We supply beginners' electronics to a large retail chain, which reviews its range every year and drops models that come back broken.
For the next range we need a palm-size camera quadcopter with ducted propellers and guards.

1. Volume: 100,000 a year.
2. It must lie ready to fly, guards on, in the pocket of the chain's present carry case: 165 mm wide, 140 mm long, 45 mm deep.
3. Flying mass 135 g, with battery and guards.
4. 15 minutes' flight on one charge, drawing 35 W in hover.
5. Use from -10 to 40 °C.
6. 4K video, recorded on board and sent live. The user aims the camera in flight from straight down to 60 degrees above the horizon. It must hold that aim while the aircraft pitches up to 20 degrees either way, and propeller vibration must not show.
7. A finger push of 8 N on the camera at either end of its travel must break nothing.
8. The guards come off without tools. With them on, a touch of 4 N from above must not reach the blades. The sides of the propellers stay shielded with the guards off.
9. It holds its place by itself, indoors and outdoors.
10. The user changes the battery by hand and can't fit it the wrong way round. It charges through a standard USB-C lead, from a computer or a wall charger.
11. Propellers and guards break first. They must be replaceable without opening the aircraft, with few different spares to stock.

**Design reasoning**

## What the carry case and the clock ask for

The case fixes the plan and the battery fixes the mass. My mass estimate is 154 g: shells and belly 47, pack 50, motors and propellers 20, guards 5, camera 9, electronics 20, screws 3. That is over the 135 g asked, so I size the rotors for 154 g.

- Hover: 154 / 4 = 38.5 g, or 0.38 N a rotor.
- Full thrust: lift goes with speed squared, so 154 × (30,000 / 22,300)² ≈ 280 g, or 1.8 times the weight.
- Camera range against the airframe: at least 110 degrees down and 80 up, once pitch is added.

## Choices that set the layout

| Question | Chosen | Rejected | Why |
|---|---|---|---|
| Side shields | Fixed ducts | Open rotors on folding arms | It must lie in the case ready to fly, so folding gains nothing, and open rotors leave the blades' sides bare |
| Ducts fore and aft | Merged, axes 65 mm apart | Separate, 2 mm apart | Separate ducts make it 139 mm long with guards, in a 140 mm pocket |
| Cells | Two flat pouches, 9.6 mm stacked, 40 g | Two round cells, 18 mm, about 90 g | Round cells add 8.4 mm of height: 48.7 mm in a 45 mm pocket |
| Camera aim | Motor tilt, electronic steadying for the rest | Fixed wide lens | 118 degrees of view can't cover 150 |
| Guards | One moulding, alike end for end | A left and a right | One spare instead of two |

The rotor axes stand 90 mm apart across. With 56.4 mm bores, 33.6 mm is left between them, and the 32.4 mm battery case fits there under the fuselage. Its guide walls reach about 2 mm under each bore. The pack sits behind the centre to balance the camera in the nose.

## Rotors that don't shake their ducts

Each three-blade propeller is 53 mm across and clears its bore by 1.5 mm. A brushless outrunner drives it directly.

| Axis | Needs | Has |
|---|---|---|
| Rotor | 2.7 mN m at 22,300 rpm in hover | 3 mN m lasting, 4.9 at the 3.5 A limit; 30,000 rpm |
| Camera tilt | about 0.8 mN m to bend the ribbon (estimate) | 1 mN m lasting, 2 peak |

Thrust hardly loads the struts; stiffness sizes them. Full speed is 30,000 / 60 = 500 Hz. Three struts, 4.4 mm deep at the motor cup and 2.2 mm at the bore, should put the motor's rocking near 690 Hz. That is an estimate to be tested. Two 1.5 × 4 × 2 mm ball bearings carry each shaft.

The propeller pushes onto a plain shaft. Two pins at 3.1 mm radius take the torque: 4.9 / (2 × 3.1) = 0.8 N each. The shaft fit holds the 0.7 N of thrust and keeps the blades from tilting.

## A camera that hangs on four soft balls

The head tilts between a gimbal motor on one side and a pin in a ball bearing on the other. Its travel is 115 degrees down and 85 up, with stops 5 degrees further. The 8 N push acts some 12 mm from the axis and the stop about 2.7 mm, so the stop takes 8 × 12 / 2.7 ≈ 36 N.

The bracket floats on four hollow silicone balls. I expect its first mode near 22 Hz, against 22,300 / 60 = 372 Hz from the rotors.

The sensor gives off 0.5 W in a closed head, so the back is metal. Two ribs of 7.9 mm² each press a gap pad to 0.7 mm: 0.5 × 0.0007 / (3 × 15.7e-6) ≈ 7 K.

## Guards that stay off the blades

Each guard has a 39 mm ring and four spokes over each rotor. The ring stands about 4.5 mm above the blades. I estimate 1 N/mm at its weakest place when the nylon is moist, so 4 N uses about 4 mm of that. Four barbs hook into pockets under the duct rims.

## Pieces at 100,000 a year

| Piece | Material | Process | What the process asks |
|---|---|---|---|
| Upper shell, lower frame | PC-ABS | injection moulding | The hollow duct walls are split at a seam, so each half draws straight; 1.15 mm skin |
| Belly cover | PC-ABS | injection moulding | Windows over the rail lips, so the core forms them |
| Louvres | ABS | injection moulding | Straight slots |
| Guards | PA6-GF30 | injection moulding | Thin bars of 1.4 × 1.6 mm, which must fill |
| Propellers | PA6 | injection moulding | Blade edges of 0.65 mm, so they fill |
| Camera front | PC-ABS | injection moulding | Draws along the lens axis |
| Gimbal bracket | PC-ABS | injection moulding | A slide each side for the tilt axis |
| Camera back | Aluminium A380 | die casting | Draft; screw holes drilled after |
| Dampers | Silicone | rubber moulding | Blown off their core pin |
| Battery case, lid | PC-ABS V0 | injection moulding | Plain tub and plate |
| Power key | PC | injection moulding | Parts at its flange |
| Main board, key board | FR4 | etched, placed, reflowed | Main board 1 mm thick, key board 0.8 mm |
| Shield can | Nickel silver | stamping | Four folded walls |
| Heat spreader | Aluminium 1050-H14 | strip folded into fins | One constant section |

Bought parts include the motors, bearings, camera head, video module, satellite receiver, downward sensor, aerials, cells, protection board and 45 screws.

## Power, heat and wires

The pack holds 7.3 V × 1.435 Ah = 10.5 Wh. Hover takes 40 / 7.3 = 5.5 A. The peak is 13.5 A at 7.3 V, and the cells allow 10 × 1.435 = 14.3 A. At 6.6 V it reaches 4 × 3.5 + 0.35 + 0.3 ≈ 14.7 A, so the motors' limit must drop as the pack does. Five blades under the main board enter the pack's socket as it slides home.

The rotors draw air over folded fins on the video module, from the camera bay to the flank louvres. I estimate the board 30 K above the air in hover.

Each motor's three leads lie in a strut channel open from above, gripped by ribs. The camera's ribbon is 0.07 mm thick and hangs in a 30 mm loop. Leads from the shell have slack, so they can be plugged with it held 40 mm off.

## Building and mending

1. Motors go into the frame, leads in the struts, screws from below.
2. Main board, video module, pad, putty and fins go in from above.
3. The camera is closed, dropped into its bracket, and buttoned into the frame.
4. The upper shell goes on with louvres, aerials, key and satellite receiver fitted. Fourteen screws enter from below.
5. Belly cover, propellers, guards and battery follow.

To change a propeller, a fork goes into the 0.6 mm gap under its hub. A pin through the motor cup backs the shaft while the new one is pressed on, so the bearings take no load. Clockwise propellers and their ducts carry two pips.

## Check against the brief

1. **100,000 a year:** the processes suit it, but output isn't shown: cavities, cycle times and cost have to be worked out.
2. **Case pocket:** met. 160 × 135 × 40 mm over the guards, about 2.4 mm free at each side and end.
3. **135 g:** missed, at an estimated 154 g. The pack is 50 g of it, and a smaller one would shorten the flight. Taking the 19 g out of shells and belly would thin the skin to about 1.15 × 28 / 47 ≈ 0.7 mm, too thin to fill at this size, so I ask the buyer: will 154 g do, plus what the guards gain under 8?
4. **15 minutes, 35 W:** both missed. Hover takes about 40 W, and 10.5 Wh × 0.9 / 40 W ≈ 14 minutes. Both hang on the mass, as 135 g would need only 40 × (135 / 154)^1.5 ≈ 33 W, so before release the buyer must also say whether 40 W and 14 minutes will do, or whatever worse figures are measured with the closer guards on.
5. **-10 to 40 °C:** to be tested. The board may reach 70 °C in flight on a hot day, and more on the ground, where the rotors draw no air over the fins. Cold cells give less. Heat on the ground and flight time at -10 °C have to be worked out before release.
6. **Camera:** 4K recording met by the bought 4K30 module; live sending, over its 5.8 GHz Wi-Fi, to be tested. Travel met, 115 and 85 degrees against 110 and 80, though near the lower end the chin comes into the picture and has yet to be cut back. Steadiness to be tested: the ribbon leaves the tilt motor only about 0.2 mN m of its lasting torque, against which the head's imbalance must be worked out.
7. **8 N push:** not shown. Stress in the stop and lug at 36 N, and the pull on the balls, must be worked out, then tested.
8. **Guards:** shielded sides missed beside the tail, where the duct's lip dips to about 20.5 mm, under blade tips at 22.1; it must be raised there. Removal by hand is to be tested, as four stiff barbs must spring out 1.6 mm, and their strain worked out. The 4 N touch is missed for a fingertip, which passes through gaps of up to 17 mm between the bars. On the bars themselves it is to be tested, with about 0.5 mm in hand. A firm press will reach the blades; more or stiffer bars would add mass. The guards must have them all the same, so close and so stiff that neither a fingertip, a child's included, nor a firm press gets to the blades. Spacing and section have to be worked out and tested before release, and will cost some lift too. The model doesn't have these closer, stiffer bars yet: it still shows the guards with gaps of up to 17 mm.
9. **Holding place:** provided for by the downward sensor and satellite receiver; to be tested in flight.
10. **Battery:** met. One latch arm holds it, and shoulders on the lid, 37.7 mm across, stop a reversed pack at the 35.7 mm guide. The USB-C charger takes 0.5 or 1.5 A to suit the source.
11. **Spares:** few kinds met, with one guard and two propellers. Propellers change from outside. That both break before ducts and struts isn't shown: compare their breaking loads, then drop-test. Changing a guard depends on the hand test in 8. The nylon hub's grip creeps to an estimated 5 N, so pull-off needs testing after ageing.

design.py (build123d, millimetres) builds the pieces and their assembly, and ends with product, the parts list, where each made piece names the folder of its shop programs. Its other words: bodies: what moves as one, the first standing still; joins: how the copies of a body hold; joints: a tree, each at 0 in the pose drawn; after: joints that move first; holds_by: the pair that keeps a setting, or hand, or load; stops: copies that meet at the end of a range; cables: drawn only; order: each copy with the way it comes from, and how far; show: about six seconds of the product at work; comes_out: pulls right out; limbs: a latch, tab or flap that bends as part of its piece; yearly: how many are made in a year; spec: the ratings, loads, sizes and flows of such a product; drives: what moves each axis; balances: it walks, flies, swims or balances; tolerances: datums, sizes and fits that matter, by piece. Part 1 of 2:

FILE: design.py
"""Palm-size camera quadcopter with four ducted rotors and a tilting camera. The nose points to -Y."""

import math
from functools import cache

from build123d import *


SKIN, WALL = 1.15, 1.0  # the two large shells, and the small mouldings
FAR = 100

# Ducts
ROTOR_X, ROTOR_Y = 45, 32.5
DUCT_R, BORE_R = 33.5, 28.2
DUCT_Z, SEAM_Z, LIP_Z = 14.5, 21.6, 23.4  # underside, seam on the rim, top of the lip
BORE_SEAM = [(21, 17.8), (33, 20.3)]  # x, z
GROOVE_R, GROOVE_FLOOR = 30.9, 2.3  # the hollow between rim and bore ends in a flat floor
RIM = [(29.6, DUCT_Z), (31.4, 16.3), (32.8, 18.9), (DUCT_R, SEAM_Z), (33.25, 22.7), (31.8, 23.7)]  # radius, height
BELL_MOUTH = [(BORE_R, 18.6), (BORE_R, 21.0), (29.3, 23.0), (31.4, 23.6)]
WAIST_R = 3
NOSE_BLEND, TAIL_BLEND = (55.6, 18), (57.3, 14)  # where the rim runs into the fuselage, and the radius that leads there

# Fuselage. Spine and cheeks: y, roof height, roof half width, flank half width, top of the flank, widest line
HULL = [
    (-70, 39.2, 10.5, 15.5, 35.7, 28.4),
    (-54, 40.1, 10.8, 15.9, 36.3, 22.2),
    (-44, 40.3, 10.7, 15.7, 36.5, 21.6),
    (-35, 40.2, 10.4, 14.4, 36.7, 21.6),
    (-26, 39.8, 9.9, 12.1, 37.0, 21.6),
    (-16, 39.2, 9.3, 10.3, 36.6, 21.6),
    (0, 37.7, 8.5, 9.3, 35.2, 21.6),
    (20, 35.0, 8.0, 8.7, 32.6, 21.6),
    (40, 31.8, 7.2, 7.8, 29.4, 21.6),
    (56, 29.0, 6.2, 6.7, 26.6, 21.6),
]
# Flanks that flare into the lips: y, shoulder x z, foot of the flank x z, hollow x z, rise x z, height of the lip
FLARE = [
    (-69, 10.5, 30.0, 13.0, 23.6, 19.0, 23.4, 28, 23.4, LIP_Z),
    (-53, 10.5, 31.0, 13.0, 23.6, 19.0, 23.3, 28, 23.4, LIP_Z),
    (-46, 10.8, 33.5, 13.2, 22.2, 19.0, 22.0, 28, 23.0, LIP_Z),
    (-37, 11.2, 36.2, 13.6, 20.4, 19.0, 19.2, 28, 22.0, LIP_Z),
    (-28, 11.4, 37.1, 13.8, 20.4, 19.0, 19.1, 28, 21.6, LIP_Z),
    (-16, 11.3, 36.8, 14.4, 23.4, 22.5, 20.4, 32, 21.8, 23.2),
    (-6, 11.1, 35.9, 13.5, 28.4, 24.0, 24.6, 35, 22.6, 22.9),
    (0, 11.0, 35.3, 13.2, 29.3, 24.0, 25.5, 35, 22.8, 22.9),
    (6, 10.8, 34.6, 13.3, 28.0, 24.0, 24.6, 35, 22.6, 22.9),
    (16, 10.4, 33.3, 13.9, 23.4, 22.5, 20.6, 32, 21.8, 23.2),
    (30, 9.7, 31.1, 13.4, 21.2, 19.0, 19.2, 28, 21.6, LIP_Z),
    (43, 8.7, 28.9, 12.2, 20.8, 19.0, 19.2, 27, 22.4, LIP_Z),
    (55, 7.7, 26.9, 10.6, 21.2, 18.5, 19.9, 26.5, 23.4, LIP_Z),
    (69, 6.5, 24.6, 9.4, 21.0, 18.0, 20.0, 26, 23.4, LIP_Z),
]
NOSE = [(-49, 42.0), (-58, 40.5), (-65, 38.4), (-67.7, 31.2), (-67.8, 23.8), (-66.2, 17.4), (-60, 16.2), (-53, 14.0), (-47, 12.3)]  # side view: y, z
NOSE_BANDS = [(-1, 0), (12.6, 0), (14.6, 0.6), (16.6, 2.0)]  # x, and how far the nose stands back there
SPINE_END = [(54.5, 22), (48, 33)]
TAIL = [(12, 13.6, 58.6), (19.2, 14.0, 59.6), (23, 12.8, 57.8), (29, 10.5, 55.6)]  # z, half width, y
TAIL_R = 5
BAY_X, BAY_Y, BAY_R = 9, -42.5, 6  # the camera bay between the cheeks
CHEEK_SEAM, CHEEK_X = [(-66, 27.3), (-55.5, SEAM_Z + 0.6)], 16.6  # y, z
TAIL_SEAM = [(20, 19.0), (27.5, SEAM_Z)]  # x, z
SEAM_GAP = 0.12  # the shell stands on its bosses, and leaves this line
ROOF_LINE = (8.6, -39.6, -15.7)  # the panel line in the roof: x, from y, to y
ROOF_NICK = (5.4, -40.4, -38.2)
KEY_Y, KEY_SIZE, KEY_TOP, ROOF_SLOPE = -21, (6.4, 4.6), 39.55, -3.7
KEY_TRAVEL, KEY_FLOAT, KEY_FLANGE_Z, SWITCH_H = 0.25, 0.3, -1.6, 2  # the float keeps the roof from holding the switch down
LOUVRE = [(28.5, 27.9), (42.3, 25.7), (42.2, 21.5), (29.7, 22.1)]  # y, z
USB_MOUTH, USB_FACE_Y = (9.4, 3.7), 59.15  # USB-C receptacle of 8.94 x 3.26; its face lies 0.45 inside the tail, so a plug seats

# Screws: 1.4 thread-forming in plastic, M1.4 in the motors
TAP_D, TAP_L, PILOT_D, CLEAR_D, WELL_D, BOSS_D = 1.4, 4, 1.1, 1.7, 3.0, 2.9
TIP_ROOM = 0.5
RIM_SCREW_R, RIM_SCREW_ANGLES, RIM_SEAT_Z, RIM_BOSS_Z = 30.8, (-52, 48, 121), 17.8, 19.0
CHEEK_SCREW, CHEEK_SEAT_Z, CHEEK_BOSS_Z = (12.5, -64.5), 25.6, 26.6
CHEEK_NOTCH = (2.6, 19.7)  # where the screw's well breaks out of the cheek: width, top
DOWEL_X = 40  # the pins that set the shell on the frame
HOOKS = [(end, angle) for end in (-1, 1) for angle in (11, 110)]  # end and angle of the guards' pockets
POCKET_R, POCKET_W, POCKET_Z = 31.6, 2.4, 19.7
PEG_X, PEG_D = (47.5, 54.5), 1.4

# Motor cups and struts. The struts are deep at the cups, which puts the motors' rocking above the rotors' highest speed
CUP = [(5.1, 6.0), (5.7, 6.6), (6.8, 8.6), (7.75, 11.6), (7.85, 13.0)]
CUP_INSIDE = [(4.9, 7.1), (5.7, 8.9), (6.6, 11.7), (6.7, 13.1)]
STRUT_IN, STRUT_OUT = (6.0, 12.7, 4.4), (28.9, 16.9, 2.2)  # top edge: radius, height; depth
STRUT_ANGLES, LEAD_ANGLE = (0, 120), -120
CHANNEL_W, CHANNEL_R, LEAD_D = 2.9, (3.3, 31.5), 0.9  # open from above, for three AWG 24 leads
PINCH_R, PINCH_W = (12, 21), 2.55  # ribs that grip the leads
NEST_H, ANVIL_D = 0.8, 1.9  # the nest that sets the motor, and the hole for a pin that backs the shaft while a propeller is pressed on
MARK_D, MARK_H, MARK_R = 0.9, 0.25, (23, 24.6)  # two pips on the clockwise propellers and on a strut of their ducts

# Rotor motors, 9 x 4.5 stator, nine slots and twelve poles
MOTOR_Z, MOTOR_D, MOTOR_H, BELL_Z = 9, 12.2, 9.5, 3
MOTOR_PCD, MOTOR_SCREW_L, MOTOR_GRIP = 6.6, 3, 1.2  # three M1.4
BASE_D, LOBE_D = 6.4, 3
STATOR_D, STACK_Z, STACK_H, SHAFT_D = 9, 3.5, 4.5, 1.5
BEARING_D, BEARING_W = 4, 2  # 681X

# Propellers: radius, leading edge y z, trailing edge y z, thickness
PROP_Z, HUB_D, HUB_H, HUB_HOLE_R, HUB_HOLE_D = MOTOR_Z + MOTOR_H, 9, 4.5, 3.1, 1.4
HUB_GAP, DRIVE_PIN_H = 0.6, 2.8  # the hub stands on a boss of the bell, so a fork gets under it
HUB_BORE, HUB_GRIP, HUB_LAND = SHAFT_D + 0.06, SHAFT_D - 0.08, (2.4, 4.0)  # only the land grips, with some 45 N, once the pins have entered
HUB_GRIP_BAND = 0.035  # the land's bore is held to this either way, so it grips when the nylon is moist and warm
BLADE = [(3.4, 1.9, 3.7, -2.2, 1.3, 1.1), (6, 3.2, 3.9, -3.6, 0.9, 1.0), (10, 5.4, 4.3, -5.6, 0.3, 0.95), (14.5, 6.2, 4.4, -6.2, 0.2, 0.9),
         (20, 4.4, 4.0, -5.2, 0.85, 0.85), (26.5, 2.0, 3.3, -3.0, 2.05, 0.85)]  # 41 mm pitch over the outer quarter
BLADE_EDGE = 0.65  # the least that fills in nylon
ROTORS = [("front left", 1, -1, -1, -38), ("front right", -1, -1, 1, -87), ("rear right", -1, 1, -1, 28), ("rear left", 1, 1, 1, 55)]  # side, end, sense seen from above, first blade

# Guards, which clip on over the ducts
GUARD_BAR, GUARD_DEPTH, GUARD_TOP, GUARD_DOME_R, GUARD_RING_R = 1.4, 1.6, 31.3, 87, 19.5
GUARD_R, GUARD_Z, GUARD_END = DUCT_R + 0.15, (22.3, 24.3), 123
GUARD_SPOKES, GUARD_RESTS = (121.8, 35, -50, -105), (-5, 20, 97)
BRIDGE_X, BRIDGE_Z, BRIDGE_FOOT_Z = (35.4, 59.6), (23.9, 25.2), 23
BARB_R, BARB_H = POCKET_R + 0.3, 1.5

# Camera, about its tilt axis
TILT_Y, TILT_Z, TILT = -55.6, 28, 12
TILT_RANGE = (-115, 85)  # 90 down to 60 up against the horizon, and 25 more each way for the aircraft's pitch
CAMERA_W, CAMERA_R, CAMERA_FRONT = 16.6, 9.2, 6.9
BEZEL_D, BEZEL_Y, APERTURE_D, CAP_D = 15.6, 9.6, 6, 13
CAMERA_SCREWS, CAMERA_SEAT_Y = [(-5.2, -6.1), (1.9, 6.2)], 1.0
MODULE_BACK_Y, CAMERA_PAD = 2, (8, 6, 0.7)  # the sensor's heat goes into the cast back through a pad of 1 mm, drawn as squeezed
TILT_MOTOR_D, TILT_MOTOR_X, TILT_SCREW_R = 10, (4.6, 8.2), 2.3
TILT_HUB_D, TILT_HUB_FLAT = 7, 2.8
PIVOT_X, PIN_D, PIN_L = -7.3, 1.48, 8  # outer face of the bearing, and the pin that slides into it
KNURL_D, KNURL_SPAN, KNURL_TEETH = 1.6, (0.3, 2.1), 12  # the pin's straight knurl, from its outer end
PIVOT_SLOT = TILT_HUB_D + 2
RIBBON_MID, RIBBON_W, RIBBON_T = 0.6, 5.4, 0.07  # 17 ways at 0.3 pitch, one layer of rolled copper
RIBBON_X = (RIBBON_MID - RIBBON_W / 2, RIBBON_MID + RIBBON_W / 2)
RIBBON_EXIT_Z, RIBBON_SILL_Z, RIBBON_NOTCH_X = -4, 19.4, 4.4  # its slot in the camera, and its notch in the bay's wall

# Gimbal bracket and its ball dampers, with 0.7 of sway or more all round
EAR_X, EAR_OUT, EAR_HALF, EAR_TOP = BAY_X + 2.2, {1: 13.0, -1: 12.5}, 4.6, 2.6
CRADLE_X, PIN_BOSS_X = EAR_X + 0.7, 13.6
BRACKET_Z, BRACKET_T = 20.4, 1.2
DAMPERS = [(11, -41.5), (9.5, -31)]
DAMPER_Z, DAMPER_D, DAMPER_WALL, DAMPER_NECK, DAMPER_BORE, DAMPER_FLANGE = DUCT_Z + BRACKET_T, 6, 0.55, 3, 1.8, (4.4, 1)
LUG = [(0, 1.7), (0, 3.6), (-1.5, 3.3), (-2.75, 2.3), (-2, 1.7)]  # y, z from the tilt axis
STOP = [(1.5, 0), (3.6, 0), (3.5, -1), (2.7, -2.5), (1.3, -3.4), (-0.6, -3.6), (-0.25, -1.5), (0.9, -1.2)]
LUG_X, STOP_X = 10.3, 8.7

# Boards
BOARD_Z, BOARD_T = 17.4, 1.0
BOARD_PLAN = [(14.5, -27.5), (14.5, -18), (17, -14.5), (17, 14.5), (13, 20), (13, 45), (11.8, 47), (11.8, 54.6), (8, 57.6)]
BOARD_SCREWS, BOARD_HOLE = [(10.6, -24.7), (-10.6, -24.7), (10.6, 42.2), (-10.6, 42.2)], 1.7
SPIGOT_D = 3.1
SHIELD_SIZE, SHIELD_T, SHIELD_GAP, SHIELD_VENT = (19, 13.6, 2.2), 0.2, 3.2, 1.5
KEY_BOARD_Z, KEY_BOARD, KEY_SCREW_X = 34, (18, 13, 0.8), 6.6
GNSS_Y, GNSS_Z = -3.5, 34.2
HATCH, HATCH_NOSE = (8.5, -28.2, 45.5), (6.3, -34)  # the opening in the frame's floor: x, from y, to y
MOTOR_PLUG, MOTOR_PLUG_SIZE, MOTOR_PLUG_PITCH = (14.1, 9.6), (8, 5.1, 1.8), 1.7  # Hirose DF65, 4 A a contact
SIDE_PLUG, COAX_PLUG, SENSOR_PLUG, TILT_PLUG = (5, 25.2), (-6.5, 34.5), (0, -16.2), (3.2, -24.2)
VIDEO_SIZE, VIDEO_Y, VIDEO_PLUG_Y, VIDEO_SCREW_Y, VIDEO_COAX = (20, 20, 0.8), -17.1, -24.3, -9, (7, -24.8)
STANDOFF_D, STANDOFF_H, VIDEO_PLUG_H, VIDEO_CAN = 3, 3, 2.2, (18.4, 10, 1.2)
VIDEO_Z, VIDEO_CAN_Y, PAD_T = BOARD_Z + BOARD_T + STANDOFF_H, -16.2, 0.3
FIN_T, FIN_PITCH, FIN_H, FIN_COUNT, FIN_L = 0.2, 2, 3, 10, 40  # the rotors draw air along them, from the bay to the louvres
FIN_Y, FIN_Z = VIDEO_CAN_Y - VIDEO_CAN[1] / 2, VIDEO_Z + VIDEO_SIZE[2] + VIDEO_CAN[2] + PAD_T
PUTTY_SIZE, PUTTY_Y = (17, 4.6), 13.6
CONTACT_X, CONTACT_Y, CONTACT_SIZE, CONTACT_PITCH = -5.4, 52, (12, 6), 2.2
BLADE_T, BLADE_L, BLADE_Z, SOCKET_Y, SOCKET_TOP = 0.6, 4, 13.8, CONTACT_Y + 0.6, 16.2

# Belly. Chin: y, underside, half width at the top and at the underside
CHIN = [(-53.6, 13.4, 12.8, 11.6), (-43, 7.8, 14.7, 11.2), (-27, 3.2, 15.3, 11.8), (-17.9, 2.4, 15.3, 12.2)]
FOOT = (9.4, -20.1, 3.5)
SEAT_Z, SEAT_Y = DUCT_Z - WALL, (-15, 54.6)
BELLY_SCREWS, CHIN_SCREW = [(20.6, 0), (20.6, 51.4)], (6, -38.3)
RAIL_Y, RAIL_L, RAIL_Z, RAIL_RAMP = (-9.5, 10.5, 30.5, 50.1), 9, 10.5, (3, 1)  # the lips that carry the pack
LATCH_X, LATCH_ROOT, LATCH_T, LATCH_SLIT = (1.4, 7.4), 42.5, 1.9, 0.6
LATCH_BARB, LATCH_LIFT = 0.9, 2.1
SENSOR_Y, SENSOR_X, SENSOR_Z, SENSOR_D, SENSOR_SCREW = -29.5, 5.5, 9.7, 5, 3.4

# Battery
SLIDE_PLAY = 0.25
PACK_Y, PACK_Z, PACK_X, PACK_WALL, PACK_FLANGE = (-17.6, 57), (1.05, SEAT_Z - SLIDE_PLAY), 16.2, 0.95, 17.6
PACK_LID, SEAT_X = 1.1, PACK_FLANGE + SLIDE_PLAY + WALL
CELL = (30, 69, 4.8)  # two of them leave 0.55 under the lid to swell into
CELL_PAD, PACK_BOARD_T, TAB_X = (26, 9, 1.4), 0.8, (8, 11)


def smooth(rows, count):
    """Rows at even steps of their first size, on curves that pass through the given rows and never overshoot them."""
    rates = [[(v - u) / (b[0] - a[0]) for u, v in zip(a, b)] for a, b in zip(rows, rows[1:])]
    slopes = [rates[0], *([2 * p * q / (p + q) if p * q > 0 else 0 for p, q in zip(a, b)] for a, b in zip(rates, rates[1:])), rates[-1]]
    out = []
    for i in range(count):
        s = rows[0][0] + (rows[-1][0] - rows[0][0]) * i / (count - 1)
        k = max(j for j in range(len(rows) - 1) if rows[j][0] <= s)
        h = rows[k + 1][0] - rows[k][0]
        t = (s - rows[k][0]) / h
        out.append([(1 + 2 * t) * (1 - t) ** 2 * a + t * (1 - t) ** 2 * h * p + t * t * (3 - 2 * t) * b + t * t * (t - 1) * h * q
                    for a, b, p, q in zip(rows[k], rows[k + 1], slopes[k], slopes[k + 1])])
    return out


def shifted(points, depth):
    """An open polygon moved to its right by depth."""
    normals = [Vector(b[1] - a[1], a[0] - b[0]).normalized() for a, b in zip(points, points[1:])]
    moves = [(p + q) / (1 + p.dot(q)) for p, q in zip([normals[0], *normals], [*normals, normals[-1]])]
    return [(p[0] + depth * m.X, p[1] + depth * m.Y) for p, m in zip(points, moves)]


def fair(points):
    """The fair curve inside a control polygon."""
    return Edge.make_bspline(points, [0, 0, *range(len(points) - 1), *[len(points) - 2] * 2], 2)


def closed(curve, *corners):
    """A curve, closed by straight lines from its end through the corners."""
    path = [curve @ 1, *corners, curve @ 0]
    return Wire([curve, *(Edge.make_line(a, b) for a, b in zip(path, path[1:]))])


def block(x0, x1, y0, y1, z0, z1):
    return Solid.make_box(x1 - x0, y1 - y0, z1 - z0, Plane((x0, y0, z0)))


def post(x, y, z0, z1, d0, d1=None):
    """An upright round body, d0 across at z0 and d1 at z1."""
    base = Plane((x, y, z0), z_dir=(0, 0, z1 - z0))
    return Solid.make_cone(d0 / 2, d1 / 2, abs(z1 - z0), base) if d1 else Solid.make_cylinder(d0 / 2, abs(z1 - z0), base)


def prism(corners, way):
    return Solid.extrude(Face(Wire.make_polygon(corners)), way)


def on_duct(end, radius, angle):
    """A place on a left duct (end -1 front, 1 rear); the angle runs from outboard toward that end."""
    return ROTOR_X + radius * math.cos(math.radians(angle)), end * (ROTOR_Y + radius * math.sin(math.radians(angle)))


def rim_edges(radius, z):
    """The plan of the left ducts' rim, from nose to tail: blend, duct, waist, duct, blend."""
    waist = Vector(ROTOR_X + math.sqrt((DUCT_R + WAIST_R) ** 2 - ROTOR_Y ** 2), 0, z)
    runs = []
    for end, (reach, blend) in ((-1, NOSE_BLEND), (1, TAIL_BLEND)):
        axis = Vector(ROTOR_X, end * ROTOR_Y, z)
        centre = Vector(ROTOR_X - math.sqrt((DUCT_R + blend) ** 2 - (reach + blend - ROTOR_Y) ** 2), end * (reach + blend), z)
        start = Vector(centre.X, end * (reach - DUCT_R + radius), z)
        meet, leave = (axis + (p - axis).normalized() * radius for p in (centre, waist))
        runs.append(([Edge.make_tangent_arc(start, (1, 0, 0), meet), Edge.make_three_point_arc(meet, axis + Vector(radius, 0, 0), leave)], leave))
    (front, a), (rear, b) = runs
    return [*front, Edge.make_three_point_arc(a, waist - Vector(DUCT_R + WAIST_R - radius, 0, 0), b), *rear[::-1]]


def rim_plan(radius, z):
    edges = rim_edges(radius, z)
    nose, tail = edges[0] @ 0, edges[-1] @ 0
    path = [tail, Vector(-2, tail.Y, z), Vector(-2, nose.Y, z), nose]
    return Wire([*edges, *(Edge.make_line(a, b) for a, b in zip(path, path[1:]))])


def tongue(half, y_open, y_end, radius, z):
    """Half of a plan that is open at y_open and has a round corner at y_end."""
    way = math.copysign(1, y_end - y_open)
    return closed(Edge.make_tangent_arc((half, y_end - way * radius, z), (0, way, 0), (half - radius, y_end, z)), (-3, y_end, z), (-3, y_open, z), (half, y_open, z))


# Each body below is the left half. With a depth it is the same body, that far under the skin.


@cache
def flare_body(depth):
    sections = []
    for y, xs, zs, x1, z1, x2, z2, x3, z3, lip in smooth(FLARE, 37):
        fall = Vector(x1 - xs, z1 - zs).normalized() * 2.6
        line = shifted([(-4, zs + 0.5), (xs - 2.2, zs + 0.3), (xs, zs + 0.1), (xs + fall.X, zs + fall.Y), (x1, z1), (x2, z2), (x3, z3), (x3 + 9, lip), (84, lip)], depth)
        sections.append(closed(fair([(x, y, z) for x, z in line]), (line[-1][0], y, 10), (line[0][0], y, 10)))
    return Solid.make_loft(sections)


@cache
def hull_body(depth):
    sections = []
    for y, roof, wr, wc, zc, widest in smooth(HULL, 33):
        edge, foot = Vector(wr, roof - 0.45), Vector(wc, zc)
        step = (foot - edge) * 0.3
        crisp = [] if depth else [(edge.X + step.X, edge.Y + step.Y), (foot.X - step.X, foot.Y - step.Y)]  # the chamfer is flat outside and round inside
        line = shifted([(-5, roof), (1, roof), (wr - 2, roof - 0.25), (edge.X, edge.Y), *crisp,
                        (wc, zc), (wc + 0.04, zc - 1.6), (wc + 0.3, widest + 1), (wc + 0.3, widest - 1), (wc + 0.05, 11)], depth)
        sections.append(closed(fair([(x, y, z) for x, z in line]), (line[0][0], y, line[-1][1])))
    return Solid.make_loft(sections)


def side_body(depth):
    """The side view of the nose and of the spine's end."""
    low, high = shifted(SPINE_END, -depth)
    sections = []
    for x, back in NOSE_BANDS:
        x -= 0.3 * depth * (x > 0)
        line = shifted(NOSE, -depth - back)
        sections.append(closed(fair([(x, y, z) for y, z in line]), (x, low[0], line[-1][1]), (x, *low), (x, *high), (x, high[0], line[0][1])))
    return Solid.make_loft(sections, ruled=True)


def rim_body(depth):
    line = Edge.make_spline([(r, z, 0) for r, z in RIM])
    levels = [line @ (k / 10) - (line % (k / 10)).cross(Vector(0, 0, 1)) * depth for k in range(11)]
    with BuildPart() as rim:
        add(Solid.make_loft([rim_plan(p.X, p.Y) for p in levels]))
        extrude(rim.faces().sort_by(Axis.Z)[-1], 20)
        add(Solid.make_loft([tongue(half - depth, 45, y - 1.25 * depth, TAIL_R - depth, z) for z, half, y in TAIL], ruled=True))
    return rim.part


def bore_body(end, depth):
    line = [(r, 0, z) for r, z in shifted(BELL_MOUTH, depth)]
    foot = [(BORE_R + depth, 12)]
    if depth == SKIN:  # inside, the wall is upright as far as the seam
        upright, floor = BORE_R + depth + 0.25, DUCT_Z + GROOVE_FLOOR * depth
        line[:2] = [(upright, 0, BORE_SEAM[1][1] + 0.3), (upright, 0, BELL_MOUTH[1][1] + 0.3)]
        foot = [(GROOVE_R, 12), (GROOVE_R, floor), (upright + 0.1, floor)]
    profile = closed(Edge.make_bezier(*line), (line[-1][0], 0, 45), (0, 0, 45), (0, 0, 12), *((r, 0, z) for r, z in foot))
    return Pos(ROTOR_X, end * ROTOR_Y) * Rot(Z=end * 25) * Solid.revolve(Face(profile), 360, Axis.Z)


def bay_body(depth):
    return Solid.make_loft([tongue(BAY_X + depth + lean, -75, BAY_Y + depth + lean, BAY_R + depth + lean, z) for z, lean in ((0, 0.45), (SEAM_Z + 0.4, 0), (45, 0.45))], ruled=True)


@cache
def airframe(depth):
    """The left half of the whole skin as one solid."""
    with BuildPart() as wing:
        add(rim_body(depth))
        add(flare_body(depth), mode=Mode.INTERSECT)
        add([bore_body(-1, depth), bore_body(1, depth)], mode=Mode.SUBTRACT)
    with BuildPart() as body:
        add(hull_body(depth))
        add(side_body(depth), mode=Mode.INTERSECT)
        add(wing.part)
        add(bay_body(depth), mode=Mode.SUBTRACT)
        add(block(0, FAR, -FAR, FAR, DUCT_Z + depth * 1.05, FAR), mode=Mode.INTERSECT)
    return body.part


def both_sides(left):
    return left.fuse(left.mirror(Plane.YZ))


def mirrored(places):
    return [(side * x, y) for side in (1, -1) for x, y in places]


def duct_frame(end, angle):
    """Local X points from a left duct's axis along that angle."""
    return Location((ROTOR_X, end * ROTOR_Y, 0), (0, 0, end * angle))


RIM_SCREWS = [on_duct(end, RIM_SCREW_R, angle) for end in (-1, 1) for angle in RIM_SCREW_ANGLES]


@cache
def hollow_airframe():
    return airframe(0) - airframe(SKIN)


def above_seam(lift):
    """All that lies above the seam between shell and frame."""
    (y0, z0), (y1, z1) = CHEEK_SEAM
    (x0, low), (x1, high) = TAIL_SEAM
    with BuildPart() as region:
        add(prism([(x, -FAR, z + lift) for x, z in ((-5, BORE_SEAM[0][1]), *BORE_SEAM, (FAR, BORE_SEAM[1][1]), (FAR, 23), (-5, 23))], (0, 2 * FAR, 0)))
        extrude(Face(rim_plan(GROOVE_R - 0.2, 10)), 20, dir=(0, 0, 1), mode=Mode.INTERSECT)
        add(bay_body(SKIN + 0.7), mode=Mode.SUBTRACT)
        add(block(-5, FAR, -FAR, FAR, SEAM_Z + lift, FAR))
        cheek = prism([(-6, y, z + lift) for y, z in ((-FAR, z0), (y0, z0), (y1, z1), (y1 + 2, 2 * SEAM_Z - z1), (-FAR, 2 * SEAM_Z - z1))], (CHEEK_X + 8, 0, 0))
        add(cheek & prism([(x, -FAR, z) for x, z in ((-7, 20), (CHEEK_X + 0.4, 20), (CHEEK_X - 0.2, 29), (-7, 29))], (0, FAR, 0)), mode=Mode.SUBTRACT)
        add(prism([(x, 46, z + lift) for x, z in ((-5, low), (x0, low), (2 * x1 - x0, 2 * high - low), (-5, 2 * high - low))], (0, FAR - 46, 0)))
    return region.part


def louvre_window(grow=0.0):
    outline = Face(Wire.make_polygon([(5, y, z) for y, z in LOUVRE]))
    outline = Face(outline.outer_wire().offset_2d(grow, Kind.INTERSECTION)) if grow else outline
    return Solid.extrude(outline.fillet_2d(0.5 + max(grow, -0.2), outline.vertices()), (13, 0, 0))


def pivot_slot():
    """The gimbal's pivots pass through the walls of the bay."""
    with BuildPart() as slot:
        with BuildSketch(Plane.YZ.offset(BAY_X - 1)):
            with Locations((TILT_Y, TILT_Z)):
                Circle(PIVOT_SLOT / 2)
                Polygon(*[(side * (PIVOT_SLOT / 2 + lean), z) for side, lean, z in ((-1, 0, 0), (-1, 0.55, -8), (1, 0.55, -8), (1, 0, 0))], align=None)
        extrude(amount=2.6)
    return slot.part


def usb_mouth():
    with BuildPart() as mouth:
        with BuildSketch(Plane.XZ.offset(-55)):
            with Locations((0, BOARD_Z + BOARD_T + 1.63)):
                RectangleRounded(*USB_MOUTH, 0.8)
        extrude(amount=-8)
    return mouth.part


def roof_lines():
    x, y0, y1 = ROOF_LINE
    nick, n0, n1 = ROOF_NICK
    lines = [block(x - 0.15, x + 0.15, y0, y1, 36, 42).fuse(*(block(x - 1, x, y, y + 0.3, 36, 42) for y in (y0, y1 - 0.3))), block(nick - 0.2, nick + 0.2, n0, n1, 36, 42) + block(nick - 0.8, nick, n1 - 0.4, n1, 36, 42)]
    return [line - Pos(Z=-0.2) * hull_body(0) for line in lines]


def rim_pilots():
    return [post(x, y, RIM_BOSS_Z - 1, RIM_SEAT_Z + TAP_L + TIP_ROOM, PILOT_D) for x, y in RIM_SCREWS]


@cache
def upper_shell_half():
    inside = airframe(SKIN / 2)
    with BuildPart() as bosses:
        add(block(12.6, 26.5, 52, 62, TAIL_SEAM[0][1], 24))  # where the seam dips at the tail, the rim is upright inside
        extrude(Face(rim_plan(DUCT_R - 2, 10)), 20, dir=(0, 0, 1), mode=Mode.SUBTRACT)
        add(above_seam(SEAM_GAP), mode=Mode.INTERSECT)
        for end in (-1, 1):
            for angle in RIM_SCREW_ANGLES:
                add(duct_frame(end, angle) * post(RIM_SCREW_R, 0, RIM_BOSS_Z, 25, BOSS_D - 0.1, BOSS_D + 0.1))
        add(post(*CHEEK_SCREW, CHEEK_BOSS_Z, 42, BOSS_D + 0.1, BOSS_D + 0.5))
        add(prism([(CHEEK_SCREW[0] + w, CHEEK_SCREW[1], z) for w, z in ((-0.45, 28), (0.45, 28), (0.65, 42), (-0.65, 42))], (0, -6, 0)))
        add(post(KEY_SCREW_X, KEY_Y, KEY_BOARD_Z + KEY_BOARD[2], 42, BOSS_D, BOSS_D + 0.25))
        add(post(DOWEL_X, 0, 18.6, 25, 1.45, 1.6))
        add([block(x, x + 0.9, GNSS_Y - 6.5, GNSS_Y + 6.5, GNSS_Z + 1, 42) for x in (1.2, 4.4)])  # the satellite module sticks to four ribs
    with BuildPart() as shell:
        add(hollow_airframe())
        add(above_seam(SEAM_GAP), mode=Mode.INTERSECT)
        add([boss & inside for boss in bosses.solids()])
        add([duct_frame(end, LEAD_ANGLE) * block(BORE_R + 0.4, BORE_R + 1.3, 0.15 - CHANNEL_W / 2, CHANNEL_W / 2 - 0.15, channel_floor(BORE_R) + LEAD_D + 0.6, 20.7) for end in (-1, 1)])  # tongues shut the leads' notches
        add(rim_pilots(), mode=Mode.SUBTRACT)
        add([post(*CHEEK_SCREW, CHEEK_BOSS_Z - 1, CHEEK_SEAT_Z + TAP_L + TIP_ROOM, PILOT_D), post(KEY_SCREW_X, KEY_Y, KEY_BOARD_Z, KEY_BOARD_Z + TAP_L + TIP_ROOM, PILOT_D)], mode=Mode.SUBTRACT)
        add([post(x, 0, 20, 26, PEG_D + 0.1) for x in PEG_X], mode=Mode.SUBTRACT)
        add([louvre_window(), pivot_slot(), usb_mouth(), *roof_lines()], mode=Mode.SUBTRACT)
        with BuildSketch(Plane.XY.offset(36)):
            with Locations((0, KEY_Y)):
                RectangleRounded(KEY_SIZE[0] + 0.4, KEY_SIZE[1] + 0.4, 0.7)
        extrude(amount=6, mode=Mode.SUBTRACT)
    return shell.part


def make_upper_shell():
    return both_sides(upper_shell_half())


def strut_at(r):
    """Height of a strut's top edge, and its depth."""
    t = (r - STRUT_IN[0]) / (STRUT_OUT[0] - STRUT_IN[0])
    return [a + t * (b - a) for a, b in zip(STRUT_IN[1:], STRUT_OUT[1:])]


def strut(top, widest, keel):
    """A strut from the cup to the duct, along X, by its three half widths."""
    return Solid.make_loft([Wire.make_polygon([(r, y, z - drop) for y, drop in ((-top, 0), (top, 0), (widest, 0.45), (keel, depth), (-keel, depth), (-widest, 0.45))])
                            for r, z, depth in (STRUT_IN, STRUT_OUT)], ruled=True)


def channel_floor(r):
    z, depth = strut_at(min(max(r, STRUT_IN[0]), STRUT_OUT[0]))
    return z - depth + WALL


def lead_channel():
    """The motor's leads are laid in from above: through the cup's rim, along a strut and through the wall of the bore."""
    start, end = CHANNEL_R
    with BuildPart() as channel:
        with BuildSketch(Plane.XY.offset(MOTOR_Z)):
            with Locations((start, 0)):
                Rectangle(end - start, CHANNEL_W - 0.1, align=(Align.MIN, Align.CENTER))
        extrude(amount=13, taper=-0.7)
        add(prism([(r, -3, z) for r, z in ((0, 5), *((r, channel_floor(r)) for r in (0, STRUT_IN[0], STRUT_OUT[0], 40)), (40, 5))], (0, 6, 0)), mode=Mode.SUBTRACT)
        add([post(r, side * (PINCH_W / 2 + 0.5), 5, 25, 1) for r in PINCH_R for side in (-1, 1)], mode=Mode.SUBTRACT)
    return channel.part


def motor_screw_places():
    return [(MOTOR_PCD / 2 * math.cos(math.radians(a)), MOTOR_PCD / 2 * math.sin(math.radians(a))) for a in (60, 180, 300)]


def motor_mount(end):
    """A cup with its three struts, about the rotor's axis. The motor's base drops into a nest that centres and clocks it."""
    with BuildPart() as hollow:
        with BuildSketch(Plane.XZ):
            Polygon((0, CUP_INSIDE[0][1]), *CUP_INSIDE, (0, CUP_INSIDE[-1][1]), align=None)
        revolve(axis=Axis.Z)
        add([post(x, y, 6, MOTOR_Z + NEST_H, 5.7, 5.4) for x, y in motor_screw_places()], mode=Mode.SUBTRACT)
    with BuildPart() as cup:
        with BuildSketch(Plane.XZ):
            Polygon((0, CUP[0][1]), *CUP, (0, CUP[-1][1]), align=None)
        revolve(axis=Axis.Z)
        add([*(Rot(Z=end * angle) * strut(0.6, 0.95, 0.7) for angle in STRUT_ANGLES), Rot(Z=end * LEAD_ANGLE) * strut(2.5, 2.65, 2.45)])
        add(hollow.part, mode=Mode.SUBTRACT)
        add([post(x, y, MOTOR_Z, MOTOR_Z + NEST_H + 0.1, d + 0.15, d + 0.6) for x, y, d in ((0, 0, BASE_D), *((x, y, LOBE_D) for x, y in motor_screw_places()))], mode=Mode.SUBTRACT)
        add(Rot(Z=end * LEAD_ANGLE) * post(CHANNEL_R[0], 0, MOTOR_Z, MOTOR_Z + NEST_H + 0.1, CHANNEL_W + 1.3, CHANNEL_W + 1.6), mode=Mode.SUBTRACT)  # the nest is open toward the leads
        add([post(0, 0, MOTOR_Z - 1, MOTOR_Z + 1, 2.6), post(0, 0, 5, MOTOR_Z, ANVIL_D)], mode=Mode.SUBTRACT)  # room for the shaft's clip, and for the anvil
        add([post(x, y, 5, MOTOR_Z + 1, CLEAR_D) for x, y in motor_screw_places()], mode=Mode.SUBTRACT)
    return cup.part


def underside_cuts():
    """Screw wells and guard pockets, all open to the underside."""
    cuts = [duct_frame(end, angle) * post(RIM_SCREW_R, 0, 13, RIM_SEAT_Z, WELL_D) for end in (-1, 1) for angle in RIM_SCREW_ANGLES]
    cuts.append(post(*CHEEK_SCREW, 13, CHEEK_SEAT_Z, WELL_D + 0.25, WELL_D - 0.1))
    width, top = CHEEK_NOTCH
    cuts.append(prism([(CHEEK_SCREW[0] + side * (width / 2 - inset), CHEEK_SCREW[1], z) for side in (-1, 1) for inset, z in ((-0.1, 13), (0, top - 0.6), (0.6, top))[::-side]], (0, -5, 0)))
    cuts += [duct_frame(end, angle) * block(POCKET_R, DUCT_R + 1, -POCKET_W / 2, POCKET_W / 2, 13, POCKET_Z) for end, angle in HOOKS]
    cuts.append(block(-1, CONTACT_SIZE[0] / 2 - CONTACT_X + 0.6, HATCH[2], 62, 13, DUCT_Z + LATCH_LIFT))  # room for the pack's socket and the latch
    return cuts + [duct_frame(end, 0) * post(x, y, 5, MOTOR_Z - MOTOR_GRIP, 2.8) for end in (-1, 1) for x, y in motor_screw_places()]


def ribbon_notch():
    return block(-1, RIBBON_NOTCH_X, BAY_Y - 1, BAY_Y + 2, RIBBON_SILL_Z, 25) & prism([(x, BAY_Y - 2, z) for x, z in ((-2, 16), (RIBBON_NOTCH_X - 0.2, 16), (RIBBON_NOTCH_X, 26), (-2, 26))], (0, 5, 0))


@cache
def lower_frame_half():
    inside, floor = airframe(SKIN / 2), DUCT_Z + 0.7
    with BuildPart() as pads:
        add([duct_frame(end, angle) * block(BORE_R, DUCT_R + 1, -2.6, 2.6, 14, RIM_BOSS_Z) for end in (-1, 1) for angle in RIM_SCREW_ANGLES])
        add([duct_frame(end, angle) * block(r, DUCT_R + 1, -2.1, 2.1, 14, top) for end, angle in HOOKS for r, top in ((BORE_R, POCKET_Z), (POCKET_R - WALL, POCKET_Z + WALL))])
        add(post(*CHEEK_SCREW, 14, CHEEK_BOSS_Z, 5.4, 5.0))
        add(prism([(BAY_X, y, z) for y, z in ((-70, 14), (CHEEK_SCREW[1] + 1.9, 14), (CHEEK_SCREW[1] + 1.7, CHEEK_BOSS_Z - 1.4), (-70, CHEEK_BOSS_Z - 1.4))], (8, 0, 0)))
        add(prism([(x, CHEEK_SCREW[1], z) for x, z in ((14.4, 14), (17, 14), (17, 27), (14.6, 27))], (0, 9, 0)) - above_seam(-0.3))  # the cheek takes the knocks
    with BuildPart() as frame:
        add(hollow_airframe())
        add(above_seam(0), mode=Mode.SUBTRACT)
        add([pad & inside for pad in pads.solids()])
        add([duct_frame(end, 0) * motor_mount(end) for end in (-1, 1)])
        add([duct_frame(end, LEAD_ANGLE) * lead_channel() for end in (-1, 1)], mode=Mode.SUBTRACT)
        add([block(-1, HATCH[0], HATCH[1], HATCH[2] + 1, 13, 16.5), block(-1, *HATCH_NOSE, HATCH[1], 13, 16.5), ribbon_notch()], mode=Mode.SUBTRACT)
        add([post(x, y, 13, 16.5, DAMPER_NECK) for x, y in DAMPERS], mode=Mode.SUBTRACT)
        under_board = [(x, y) for x, y in BOARD_SCREWS if x > 0]
        add([post(x, y, floor, BOARD_Z, 3.5, 3.3) for x, y in under_board] + [post(MOTOR_PLUG[0] + 1, end * MOTOR_PLUG[1], floor, BOARD_Z, 2, 1.8) for end in (-1, 1)])
        add([post(x, y, DUCT_Z - 0.6, floor, SPIGOT_D) for x, y in under_board])  # they sheathe the screws' tips, and the rear pair locates the belly cover
        add([post(x, y, floor, SEAT_Z + TAP_L + TIP_ROOM, 3.5, 3.3) for x, y in (*BELLY_SCREWS, CHIN_SCREW)])
        add(prism([(-1, CHIN_SCREW[1] + y, z) for y, z in ((-0.62, floor), (0.62, floor), (0.55, RIBBON_SILL_Z), (-0.55, RIBBON_SILL_Z))], (RIBBON_NOTCH_X + 0.6, 0, 0)))  # the ribbon is bonded to this rib and to the notch's sill
        add(post(DOWEL_X, 0, floor, 20, 4.1, 3.8))
        add(post(DOWEL_X, 0, 16, 21, 1.55, 1.72), mode=Mode.SUBTRACT)
        add([post(x, y, 13, 19, PILOT_D) for x, y in (*under_board, *BELLY_SCREWS, CHIN_SCREW)], mode=Mode.SUBTRACT)
        add([post(x, y, RIM_BOSS_Z, 23, BOSS_D + 0.1) for x, y in RIM_SCREWS], mode=Mode.SUBTRACT)
        add([post(x, y, RIM_SEAT_Z - 1, 28, CLEAR_D) for x, y in (*RIM_SCREWS, CHEEK_SCREW)], mode=Mode.SUBTRACT)
        add([*underside_cuts(), pivot_slot() & block(0, 20, -70, 0, TILT_Z - PIVOT_SLOT / 2 - 0.9, 40), usb_mouth()], mode=Mode.SUBTRACT)
        add(block(-10, 0, -FAR, FAR, 0, FAR), mode=Mode.SUBTRACT)
    return frame.part


def duct_marks():
    return [post(side * (ROTOR_X + r), end * ROTOR_Y, strut_at(r)[0] - 0.3, strut_at(r)[0] + MARK_H, MARK_D) for _, side, end, sense, _ in ROTORS if sense < 0 for r in MARK_R]


def make_lower_frame():
    return both_sides(lower_frame_half()).fuse(*duct_marks())


def chin_body(depth):
    sections = []
    for y, low, top, keel in CHIN:
        knee = min(2.4, (DUCT_Z - low) / 2)
        side = shifted([(top, DUCT_Z + 3 * depth), (top - 0.04 * (DUCT_Z - low), low + knee), (keel, low), (0, low)], depth * 1.08)[:3]
        side[0] = (side[0][0], DUCT_Z + 4 * depth)
        rear = y == CHIN[-1][0]  # the rear wall leans one degree
        sections.append(Wire.make_polygon([(x, y - rear * (depth + 0.018 * (DUCT_Z - z)), z) for x, z in (*side, *((-x, z) for x, z in side[::-1]))]))
    with BuildPart() as chin:
        add(Solid.make_loft(sections, ruled=True))
        add([bay_body(depth), bay_body(depth).mirror(Plane.YZ)], mode=Mode.SUBTRACT)
        if depth:
            add(block(-FAR, FAR, -FAR, -48.5 - 2 * (WALL - depth), 0, FAR), mode=Mode.SUBTRACT)
    return chin.part


def rail_windows():
    """The room over each lip. The pack's flange lies on the lips, whose rear ends are ramps."""
    (run, fall), top = RAIL_RAMP, PACK_Z[1] - PACK_LID
    x0, x1 = PACK_X + SLIDE_PLAY - 0.1, PACK_FLANGE + SLIDE_PLAY
    return [prism([(side * x0, y + RAIL_L / 2 + along, z) for along, z in ((-RAIL_L - 0.1, top), (-run, top), (0.1, top - fall), (0.1, DUCT_Z + 1), (-RAIL_L - 0.1, DUCT_Z + 1))], (side * (x1 - x0), 0, 0))
            for side in (-1, 1) for y in RAIL_Y]


def chin_wells():
    return [post(x, y, 3, SEAT_Z, WELL_D + 0.25, WELL_D - 0.1) for x, y in mirrored([CHIN_SCREW])]


def foot_hollows():
    return [post(side * FOOT[0], FOOT[1], 1.1, 6, 1.2, 1.6) for side in (-1, 1)]


def make_belly_cover():
    """The chin with its sensor windows and feet, and behind it the battery's seat with rails and latch."""
    rear, (y0, y1), (x0, x1), (ear_x, ear_y) = PACK_Y[1], SEAT_Y, LATCH_X, BELLY_SCREWS[1]
    half = [(15, CHIN[-1][0] - 0.5), (SEAT_X, y0), (SEAT_X, ear_y - 5.8), (ear_x + 2.3, ear_y - 1.2), (ear_x + 2.3, ear_y + 1.6), (SEAT_X, y1)]
    with BuildPart() as cover:
        add(chin_body(0))
        with BuildSketch(Plane.XY.offset(SEAT_Z)):
            Polygon(*half, *((-x, y) for x, y in half[::-1]), align=None)
            SlotCenterToCenter(2 * BELLY_SCREWS[0][0], 4.6)
            with Locations(((x0 + x1) / 2, LATCH_ROOT)):
                Rectangle(x1 - x0 + 2 * LATCH_SLIT, 20, align=(Align.CENTER, Align.MIN), mode=Mode.SUBTRACT)
            with Locations((CONTACT_X, CONTACT_Y - CONTACT_SIZE[1] / 2 - 0.4)):
                Rectangle(CONTACT_SIZE[0] + 1.2, 20, align=(Align.CENTER, Align.MIN), mode=Mode.SUBTRACT)
            with Locations(*BOARD_SCREWS[2:]):
                Circle(SPIGOT_D / 2 + 0.15, mode=Mode.SUBTRACT)
        extrude(amount=WALL)
        with BuildSketch(Plane.YZ.offset(x0)):  # the latch: root, barb, ramp and tab
            Polygon((LATCH_ROOT - 9, SEAT_Z), (rear + 0.15, SEAT_Z), (rear + 0.15, PACK_Z[1] - LATCH_BARB), (rear + 0.8, PACK_Z[1] - LATCH_BARB), (rear + 3, SEAT_Z), (rear + 3, DUCT_Z), (rear, DUCT_Z + 0.1),
                    (rear - 7, SEAT_Z + LATCH_T), (LATCH_ROOT - 3, SEAT_Z + LATCH_T), (LATCH_ROOT - 9, DUCT_Z), align=None)
        extrude(amount=x1 - x0, dir=(1, 0, 0))
        for side in (-1, 1):  # guide walls and their lips
            for inner, start, length in ((SEAT_X - WALL, y0, y1 - y0), *((PACK_X + SLIDE_PLAY, y - RAIL_L / 2, RAIL_L) for y in RAIL_Y)):
                add(prism([(side * x, start, z) for x, z in ((inner + 0.04, RAIL_Z), (SEAT_X - 0.04, RAIL_Z), (SEAT_X, SEAT_Z), (inner, SEAT_Z))], (0, length, 0)))
        with BuildSketch(Plane.XY.offset(3.5)):
            with Locations(*mirrored([FOOT[:2]])):
                RectangleRounded(FOOT[2], FOOT[2], 0.6)
        extrude(amount=-3.5, taper=3)
        add([chin_body(WALL), *rail_windows()], mode=Mode.SUBTRACT)
        inside = chin_body(WALL / 2)
        add([post(x, y, 3, DUCT_Z, 5.2, 4.7) & inside for x, y in mirrored([CHIN_SCREW])])
        add([post(0, SENSOR_Y + way * SENSOR_SCREW, 2, SENSOR_Z, BOSS_D + 0.3, BOSS_D) & inside for way in (-1, 1)])
        add([post(0, SENSOR_Y + way * SENSOR_SCREW, SENSOR_Z + 0.8 - TAP_L - TIP_ROOM, 12, PILOT_D) for way in (-1, 1)], mode=Mode.SUBTRACT)
        add([post(side * SENSOR_X, SENSOR_Y, 0, 8, SENSOR_D + 0.4) for side in (-1, 1)], mode=Mode.SUBTRACT)
        add(foot_hollows(), mode=Mode.SUBTRACT)
        add(chin_wells(), mode=Mode.SUBTRACT)
        add([post(side * x, y, 12, 15, CLEAR_D) for x, y in (*BELLY_SCREWS, CHIN_SCREW) for side in (-1, 1)], mode=Mode.SUBTRACT)
    return cover.part


@cache
def make_left_louvre():
    """A grille with four slots that fills the window; its flange lies behind the flank."""
    (y0, _), (y1, _) = LOUVRE[:2]
    with BuildPart() as louvre:
        add((louvre_window(-0.12) & flare_body(0.2)) - flare_body(SKIN + WALL + 0.1))
        add((louvre_window(0.7) & flare_body(SKIN + 0.05)) - flare_body(SKIN + WALL + 0.1))
        add([louvre_slot(y0 + 2.75 + k * (y1 - y0 - 1.9) / 4) for k in range(4)], mode=Mode.SUBTRACT)
    return louvre.part


def louvre_slot(y):
    return prism([(4, y + a, z) for a, z in ((-1.3, 29), (0.5, 29), (1.2, 20), (-0.6, 20))], (15, 0, 0)) & louvre_window(-1.1)


def make_right_louvre():
    return make_left_louvre().mirror(Plane.YZ)


def guard_dome(drop):
    """What lies under the guards' top face, lowered by drop."""
    return [Pos(ROTOR_X, end * ROTOR_Y, GUARD_TOP - drop - GUARD_DOME_R) * Rot(0, 90, 0) * Solid.make_sphere(GUARD_DOME_R) for end in (-1, 1)]


def guard_hook():
    """A tab outside the rim, with the barb that reaches into the duct's pocket."""
    low = POCKET_Z - BARB_H
    with BuildPart() as hook:
        with BuildSketch(Plane.YZ.offset(GUARD_R - 1)):
            Polygon((-4.6, GUARD_Z[0] + 0.3), (-1.9, low), (1.9, low), (4.6, GUARD_Z[0] + 0.3), align=None)
        extrude(amount=4)
        add(post(0, 0, low - 1, 25, 2 * GUARD_R + 2.0, 2 * GUARD_R + 2.6), mode=Mode.INTERSECT)
        add(post(0, 0, 25, low - 1, 2 * GUARD_R + 0.05, 2 * GUARD_R + 0.35), mode=Mode.SUBTRACT)
        add(prism([(r, -1, z) for r, z in ((BARB_R, POCKET_Z - 0.1), (GUARD_R + 0.5, POCKET_Z - 0.1), (GUARD_R + 0.5, low), (BARB_R + 1.3, low), (BARB_R, POCKET_Z - 0.4))], (0, 2, 0)))
    return hook.part

@cache
def make_guard():
    """Alike at both ends, so one moulding serves both sides."""
    with BuildPart() as guard:
        extrude(Face(rim_plan(GUARD_R + GUARD_BAR, GUARD_Z[0])), GUARD_Z[1] - GUARD_Z[0], dir=(0, 0, 1))
        extrude(Face(rim_plan(GUARD_R, 20)), 10, dir=(0, 0, 1), mode=Mode.SUBTRACT)
        add(prism([(*on_duct(-1, 45, GUARD_END), 20), (ROTOR_X, -ROTOR_Y, 20), (ROTOR_X, ROTOR_Y, 20), (*on_duct(1, 45, GUARD_END), 20), (-5, 80, 20), (-5, -80, 20)], (0, 0, 10)), mode=Mode.SUBTRACT)
        for end, top, under in zip((-1, 1), guard_dome(0), guard_dome(GUARD_DEPTH)):
            with BuildSketch(Plane.XY.offset(20), mode=Mode.PRIVATE) as bars:
                Circle(GUARD_RING_R + GUARD_BAR / 2)
                Circle(GUARD_RING_R - GUARD_BAR / 2, mode=Mode.SUBTRACT)
                for angle in GUARD_SPOKES:
                    Rectangle(GUARD_R + 0.5, GUARD_BAR, rotation=end * angle, align=(Align.MIN, Align.CENTER))
                fillet([v for v in bars.vertices() if abs(math.hypot(v.X, v.Y) - GUARD_RING_R) < 2 and abs(v.Y) > 1], 0.8)
                fillet([v for v in bars.vertices() if math.hypot(v.X, v.Y) < 2], 2.5)
            add((duct_frame(end, 0) * Solid.extrude(bars.sketch.face(), (0, 0, 15)) & top) - under)
            add([duct_frame(end, a) * block(DUCT_R - 2.2, GUARD_R + 0.6, -1.5, 1.5, LIP_Z, GUARD_Z[1]) for a in GUARD_RESTS])
        add([duct_frame(end, angle) * guard_hook() for end, angle in HOOKS])
        add([block(*BRIDGE_X, -1.1, 1.1, *BRIDGE_Z), block(BRIDGE_X[0], BRIDGE_X[0] + 1.6, -1.1, 1.1, BRIDGE_FOOT_Z, BRIDGE_Z[1])])
        add([post(x, 0, BRIDGE_Z[0] + 0.2, 21.2, PEG_D + 0.05, PEG_D - 0.15) for x in PEG_X])
    return guard.part


def blade_line(row, lift):
    """Leading edge, middle and trailing edge of a blade's section; lift is 1 on its back and -1 on its face."""
    r, y0, z0, y1, z1, thick = row
    steep = math.hypot(1, (z0 - z1) / (y0 - y1))
    middle = Vector(r, (y0 + y1) / 2, (z0 + z1) / 2 + 0.045 * (y0 - y1) + lift * thick * steep / 2)
    return Vector(r, y0, z0 + lift * BLADE_EDGE / 2), middle, Vector(r, y1, z1 + lift * BLADE_EDGE / 2)


def make_ccw_propeller():
    sections = []
    for row in smooth(BLADE, 12):
        back, face = blade_line(row, 1), blade_line(row, -1)
        sections.append(Wire([Edge.make_three_point_arc(*back), Edge.make_line(back[2], face[2]), Edge.make_three_point_arc(*face[::-1]), Edge.make_line(face[0], back[0])]))
    blade = Solid.make_loft(sections)
    with BuildPart() as propeller:
        add(post(0, 0, HUB_GAP, HUB_H, HUB_D + 0.1, HUB_D - 0.1))
        with PolarLocations(0, 3):
            add(blade)
        with BuildSketch(Plane.XZ):
            Polygon((0, 0), (HUB_BORE / 2 + 0.3, 0), (HUB_BORE / 2 + 0.3, HUB_GAP), (HUB_BORE / 2, HUB_GAP + 0.4), (HUB_BORE / 2, HUB_LAND[0] - 0.2), (HUB_GRIP / 2, HUB_LAND[0]),
                    (HUB_GRIP / 2, HUB_LAND[1]), (HUB_BORE / 2, HUB_LAND[1] + 0.1), (HUB_BORE / 2, 6), (0, 6), align=None)
        revolve(axis=Axis.Z, mode=Mode.SUBTRACT)
        for way in (-1, 1):  # the bell's drive pins enter these
            add([post(0, way * HUB_HOLE_R, -1, 6, HUB_HOLE_D), post(0, way * HUB_HOLE_R, HUB_GAP - 0.1, HUB_GAP + 0.6, HUB_HOLE_D + 0.9, HUB_HOLE_D - 0.1)], mode=Mode.SUBTRACT)
        add(hub_pockets(), mode=Mode.SUBTRACT)
    return propeller.part


def hub_pockets():
    with BuildPart() as pockets:
        with BuildSketch():
            with GridLocations(5.4, 0, 2, 1):
                SlotOverall(3.6, 1.6, rotation=90)
        extrude(amount=HUB_H - 1.2, taper=1.5)
    return pockets.solids()


def hub_marks():
    return [post(-2.7, way * 0.8, HUB_H - 0.2, HUB_H + MARK_H, MARK_D) for way in (-1, 1)]


def make_cw_propeller():
    return make_ccw_propeller().mirror(Plane.XZ).fuse(*hub_marks())


def make_motor_base():
    with BuildPart() as base:
        with BuildSketch():
            Circle(BASE_D / 2)
            with Locations(*motor_screw_places()):
                Circle(LOBE_D / 2)
        extrude(amount=2)
        add(post(0, 0, 0, STACK_Z + STACK_H, BEARING_D + 0.8))
        add([post(0, 0, 0, 9, BEARING_D - 0.8), post(0, 0, 0, BEARING_W, BEARING_D), post(0, 0, STACK_Z + STACK_H - BEARING_W, 9, BEARING_D)], mode=Mode.SUBTRACT)
        add([post(x, y, 0, 2, TAP_D) for x, y in motor_screw_places()], mode=Mode.SUBTRACT)
    return base.part


def make_motor_stator():
    with BuildPart() as stator:
        with BuildSketch(Plane.XY.offset(STACK_Z)):
            Circle(STATOR_D / 2)
            Circle(BEARING_D / 2 + 0.4, mode=Mode.SUBTRACT)
            with PolarLocations(STATOR_D / 2 - 0.7, 9, 20):
                Rectangle(2, 0.35, mode=Mode.SUBTRACT)
        extrude(amount=STACK_H)
        with BuildSketch(Plane.XY.offset(STACK_Z - 0.5)):
            with PolarLocations(3.4, 9):
                RectangleRounded(1.3, 1.6, 0.4)  # the coils stand out above and below the stack
        extrude(amount=STACK_H + 0.9)
    return stator.part


def make_motor_bell():
    with BuildPart() as bell:
        add(post(0, 0, BELL_Z, MOTOR_H, MOTOR_D))
        chamfer(bell.edges().sort_by(Axis.Z)[-1], 0.4)
        add(post(0, 0, 0, MOTOR_H - 0.8, MOTOR_D - 1), mode=Mode.SUBTRACT)
        with BuildSketch(Plane.XY.offset(MOTOR_H - 1)):
            with PolarLocations(4.2, 6):
                RectangleRounded(2, 2.8, 0.7)
        extrude(amount=2, mode=Mode.SUBTRACT)
        add([post(0, 0, -0.7, MOTOR_H + HUB_H - 0.2, SHAFT_D), post(0, 0, STACK_Z + STACK_H, MOTOR_H, 2.2), post(0, 0, -0.4, -0.05, 2.1)])  # shaft, its collar and its clip
        chamfer(bell.edges().sort_by(Axis.Z)[-1], 0.2)
        add(post(0, 0, MOTOR_H, MOTOR_H + HUB_GAP, 3.8))
        add([post(0, way * HUB_HOLE_R, MOTOR_H, MOTOR_H + DRIVE_PIN_H, HUB_HOLE_D - 0.15) for way in (-1, 1)])
        chamfer(bell.edges().filter_by(GeomType.CIRCLE).filter_by_position(Axis.Z, MOTOR_H + DRIVE_PIN_H - 0.1, MOTOR_H + DRIVE_PIN_H + 0.1), 0.4)
    return bell.part


def make_motor_magnets():
    with BuildPart() as magnets:
        with BuildSketch(Plane.XY.offset(STACK_Z - 0.2)):
            Circle(MOTOR_D / 2 - 0.5)
            Circle(STATOR_D / 2 + 0.2, mode=Mode.SUBTRACT)
            with PolarLocations(STATOR_D / 2, 12):
                Rectangle(1.7, 0.3, mode=Mode.SUBTRACT)
        extrude(amount=STACK_H + 0.4)
    return magnets.part


def ring(outer, inner, height):
    with BuildPart() as part:
        with BuildSketch():
            Circle(outer / 2)
            Circle(inner / 2, mode=Mode.SUBTRACT)
        extrude(amount=height)
    return part.part


def make_motor_bearing():
    return ring(BEARING_D, SHAFT_D + 0.02, BEARING_W)


def make_pivot_outer_ring():
    return ring(BEARING_D, 2.75, BEARING_W)


def make_pivot_inner_ring():
    return ring(2.7, SHAFT_D, BEARING_W)


def make_pivot_pin():
    """Its ground end slides in the bearing; its knurled end bites into the bracket."""
    with BuildPart() as pin:
        add(post(0, 0, 0, PIN_L, PIN_D))
        chamfer(pin.edges().filter_by(GeomType.CIRCLE), 0.15)
        with BuildSketch(Plane.XY.offset(KNURL_SPAN[0])):
            with PolarLocations(KNURL_D / 2, KNURL_TEETH):
                Polygon((0, 0), (-0.1, 0.1), (-0.1, -0.1), align=None)
        extrude(amount=KNURL_SPAN[1] - KNURL_SPAN[0])
    return pin.part


def along_y(x, z, y0, y1, d0, d1=None):
    return Rot(X=90) * post(x, z, -y0, -y1, d0, d1)


def along_x(y, z, x0, x1, d):
    return Solid.make_cylinder(d / 2, abs(x1 - x0), Plane((x0, y, z), z_dir=(x1 - x0, 0, 0)))


def camera_body(way, depth):
    """The housing's front (way -1) or back (1), that far under its skin. It parts on the tilt axis."""
    reach = (CAMERA_FRONT if way < 0 else CAMERA_R + 1) - depth
    with BuildPart() as body:
        with BuildSketch(Plane.XZ):
            RectangleRounded(CAMERA_W - 2 * depth, 2 * (CAMERA_R - depth), 3.4 - depth)
        extrude(amount=-way * reach, taper=1 if way < 0 else 2 + depth)
        if way < 0:
            fillet(body.edges().group_by(Axis.Y)[0], 2.9 - depth)
        else:
            add(along_x(-0.8, 0, -12, 12, 2 * (CAMERA_R + 0.3 - depth)), mode=Mode.INTERSECT)
    return body.part


def camera_seats():
    """Seats of the tilt motor and of the pivot bearing, half in each housing half."""
    return [along_x(0, 0, TILT_MOTOR_X[0] - 0.1, 10, TILT_MOTOR_D + 0.1), along_x(0, 0, PIVOT_X - 0.05, PIVOT_X + BEARING_W + 0.05, BEARING_D + 0.1), along_x(0, 0, -10, -4, 3.0)]


def bearing_saddle(way):
    with BuildPart() as saddle:
        with BuildSketch(Plane.XZ):
            with Locations((PIVOT_X + BEARING_W + 0.85, 0)):
                Rectangle(3.5, BEARING_D + 1.9, align=(Align.MAX, Align.CENTER))
        extrude(amount=-way * 9, taper=-0.7 if way < 0 else -3)
    return saddle.part
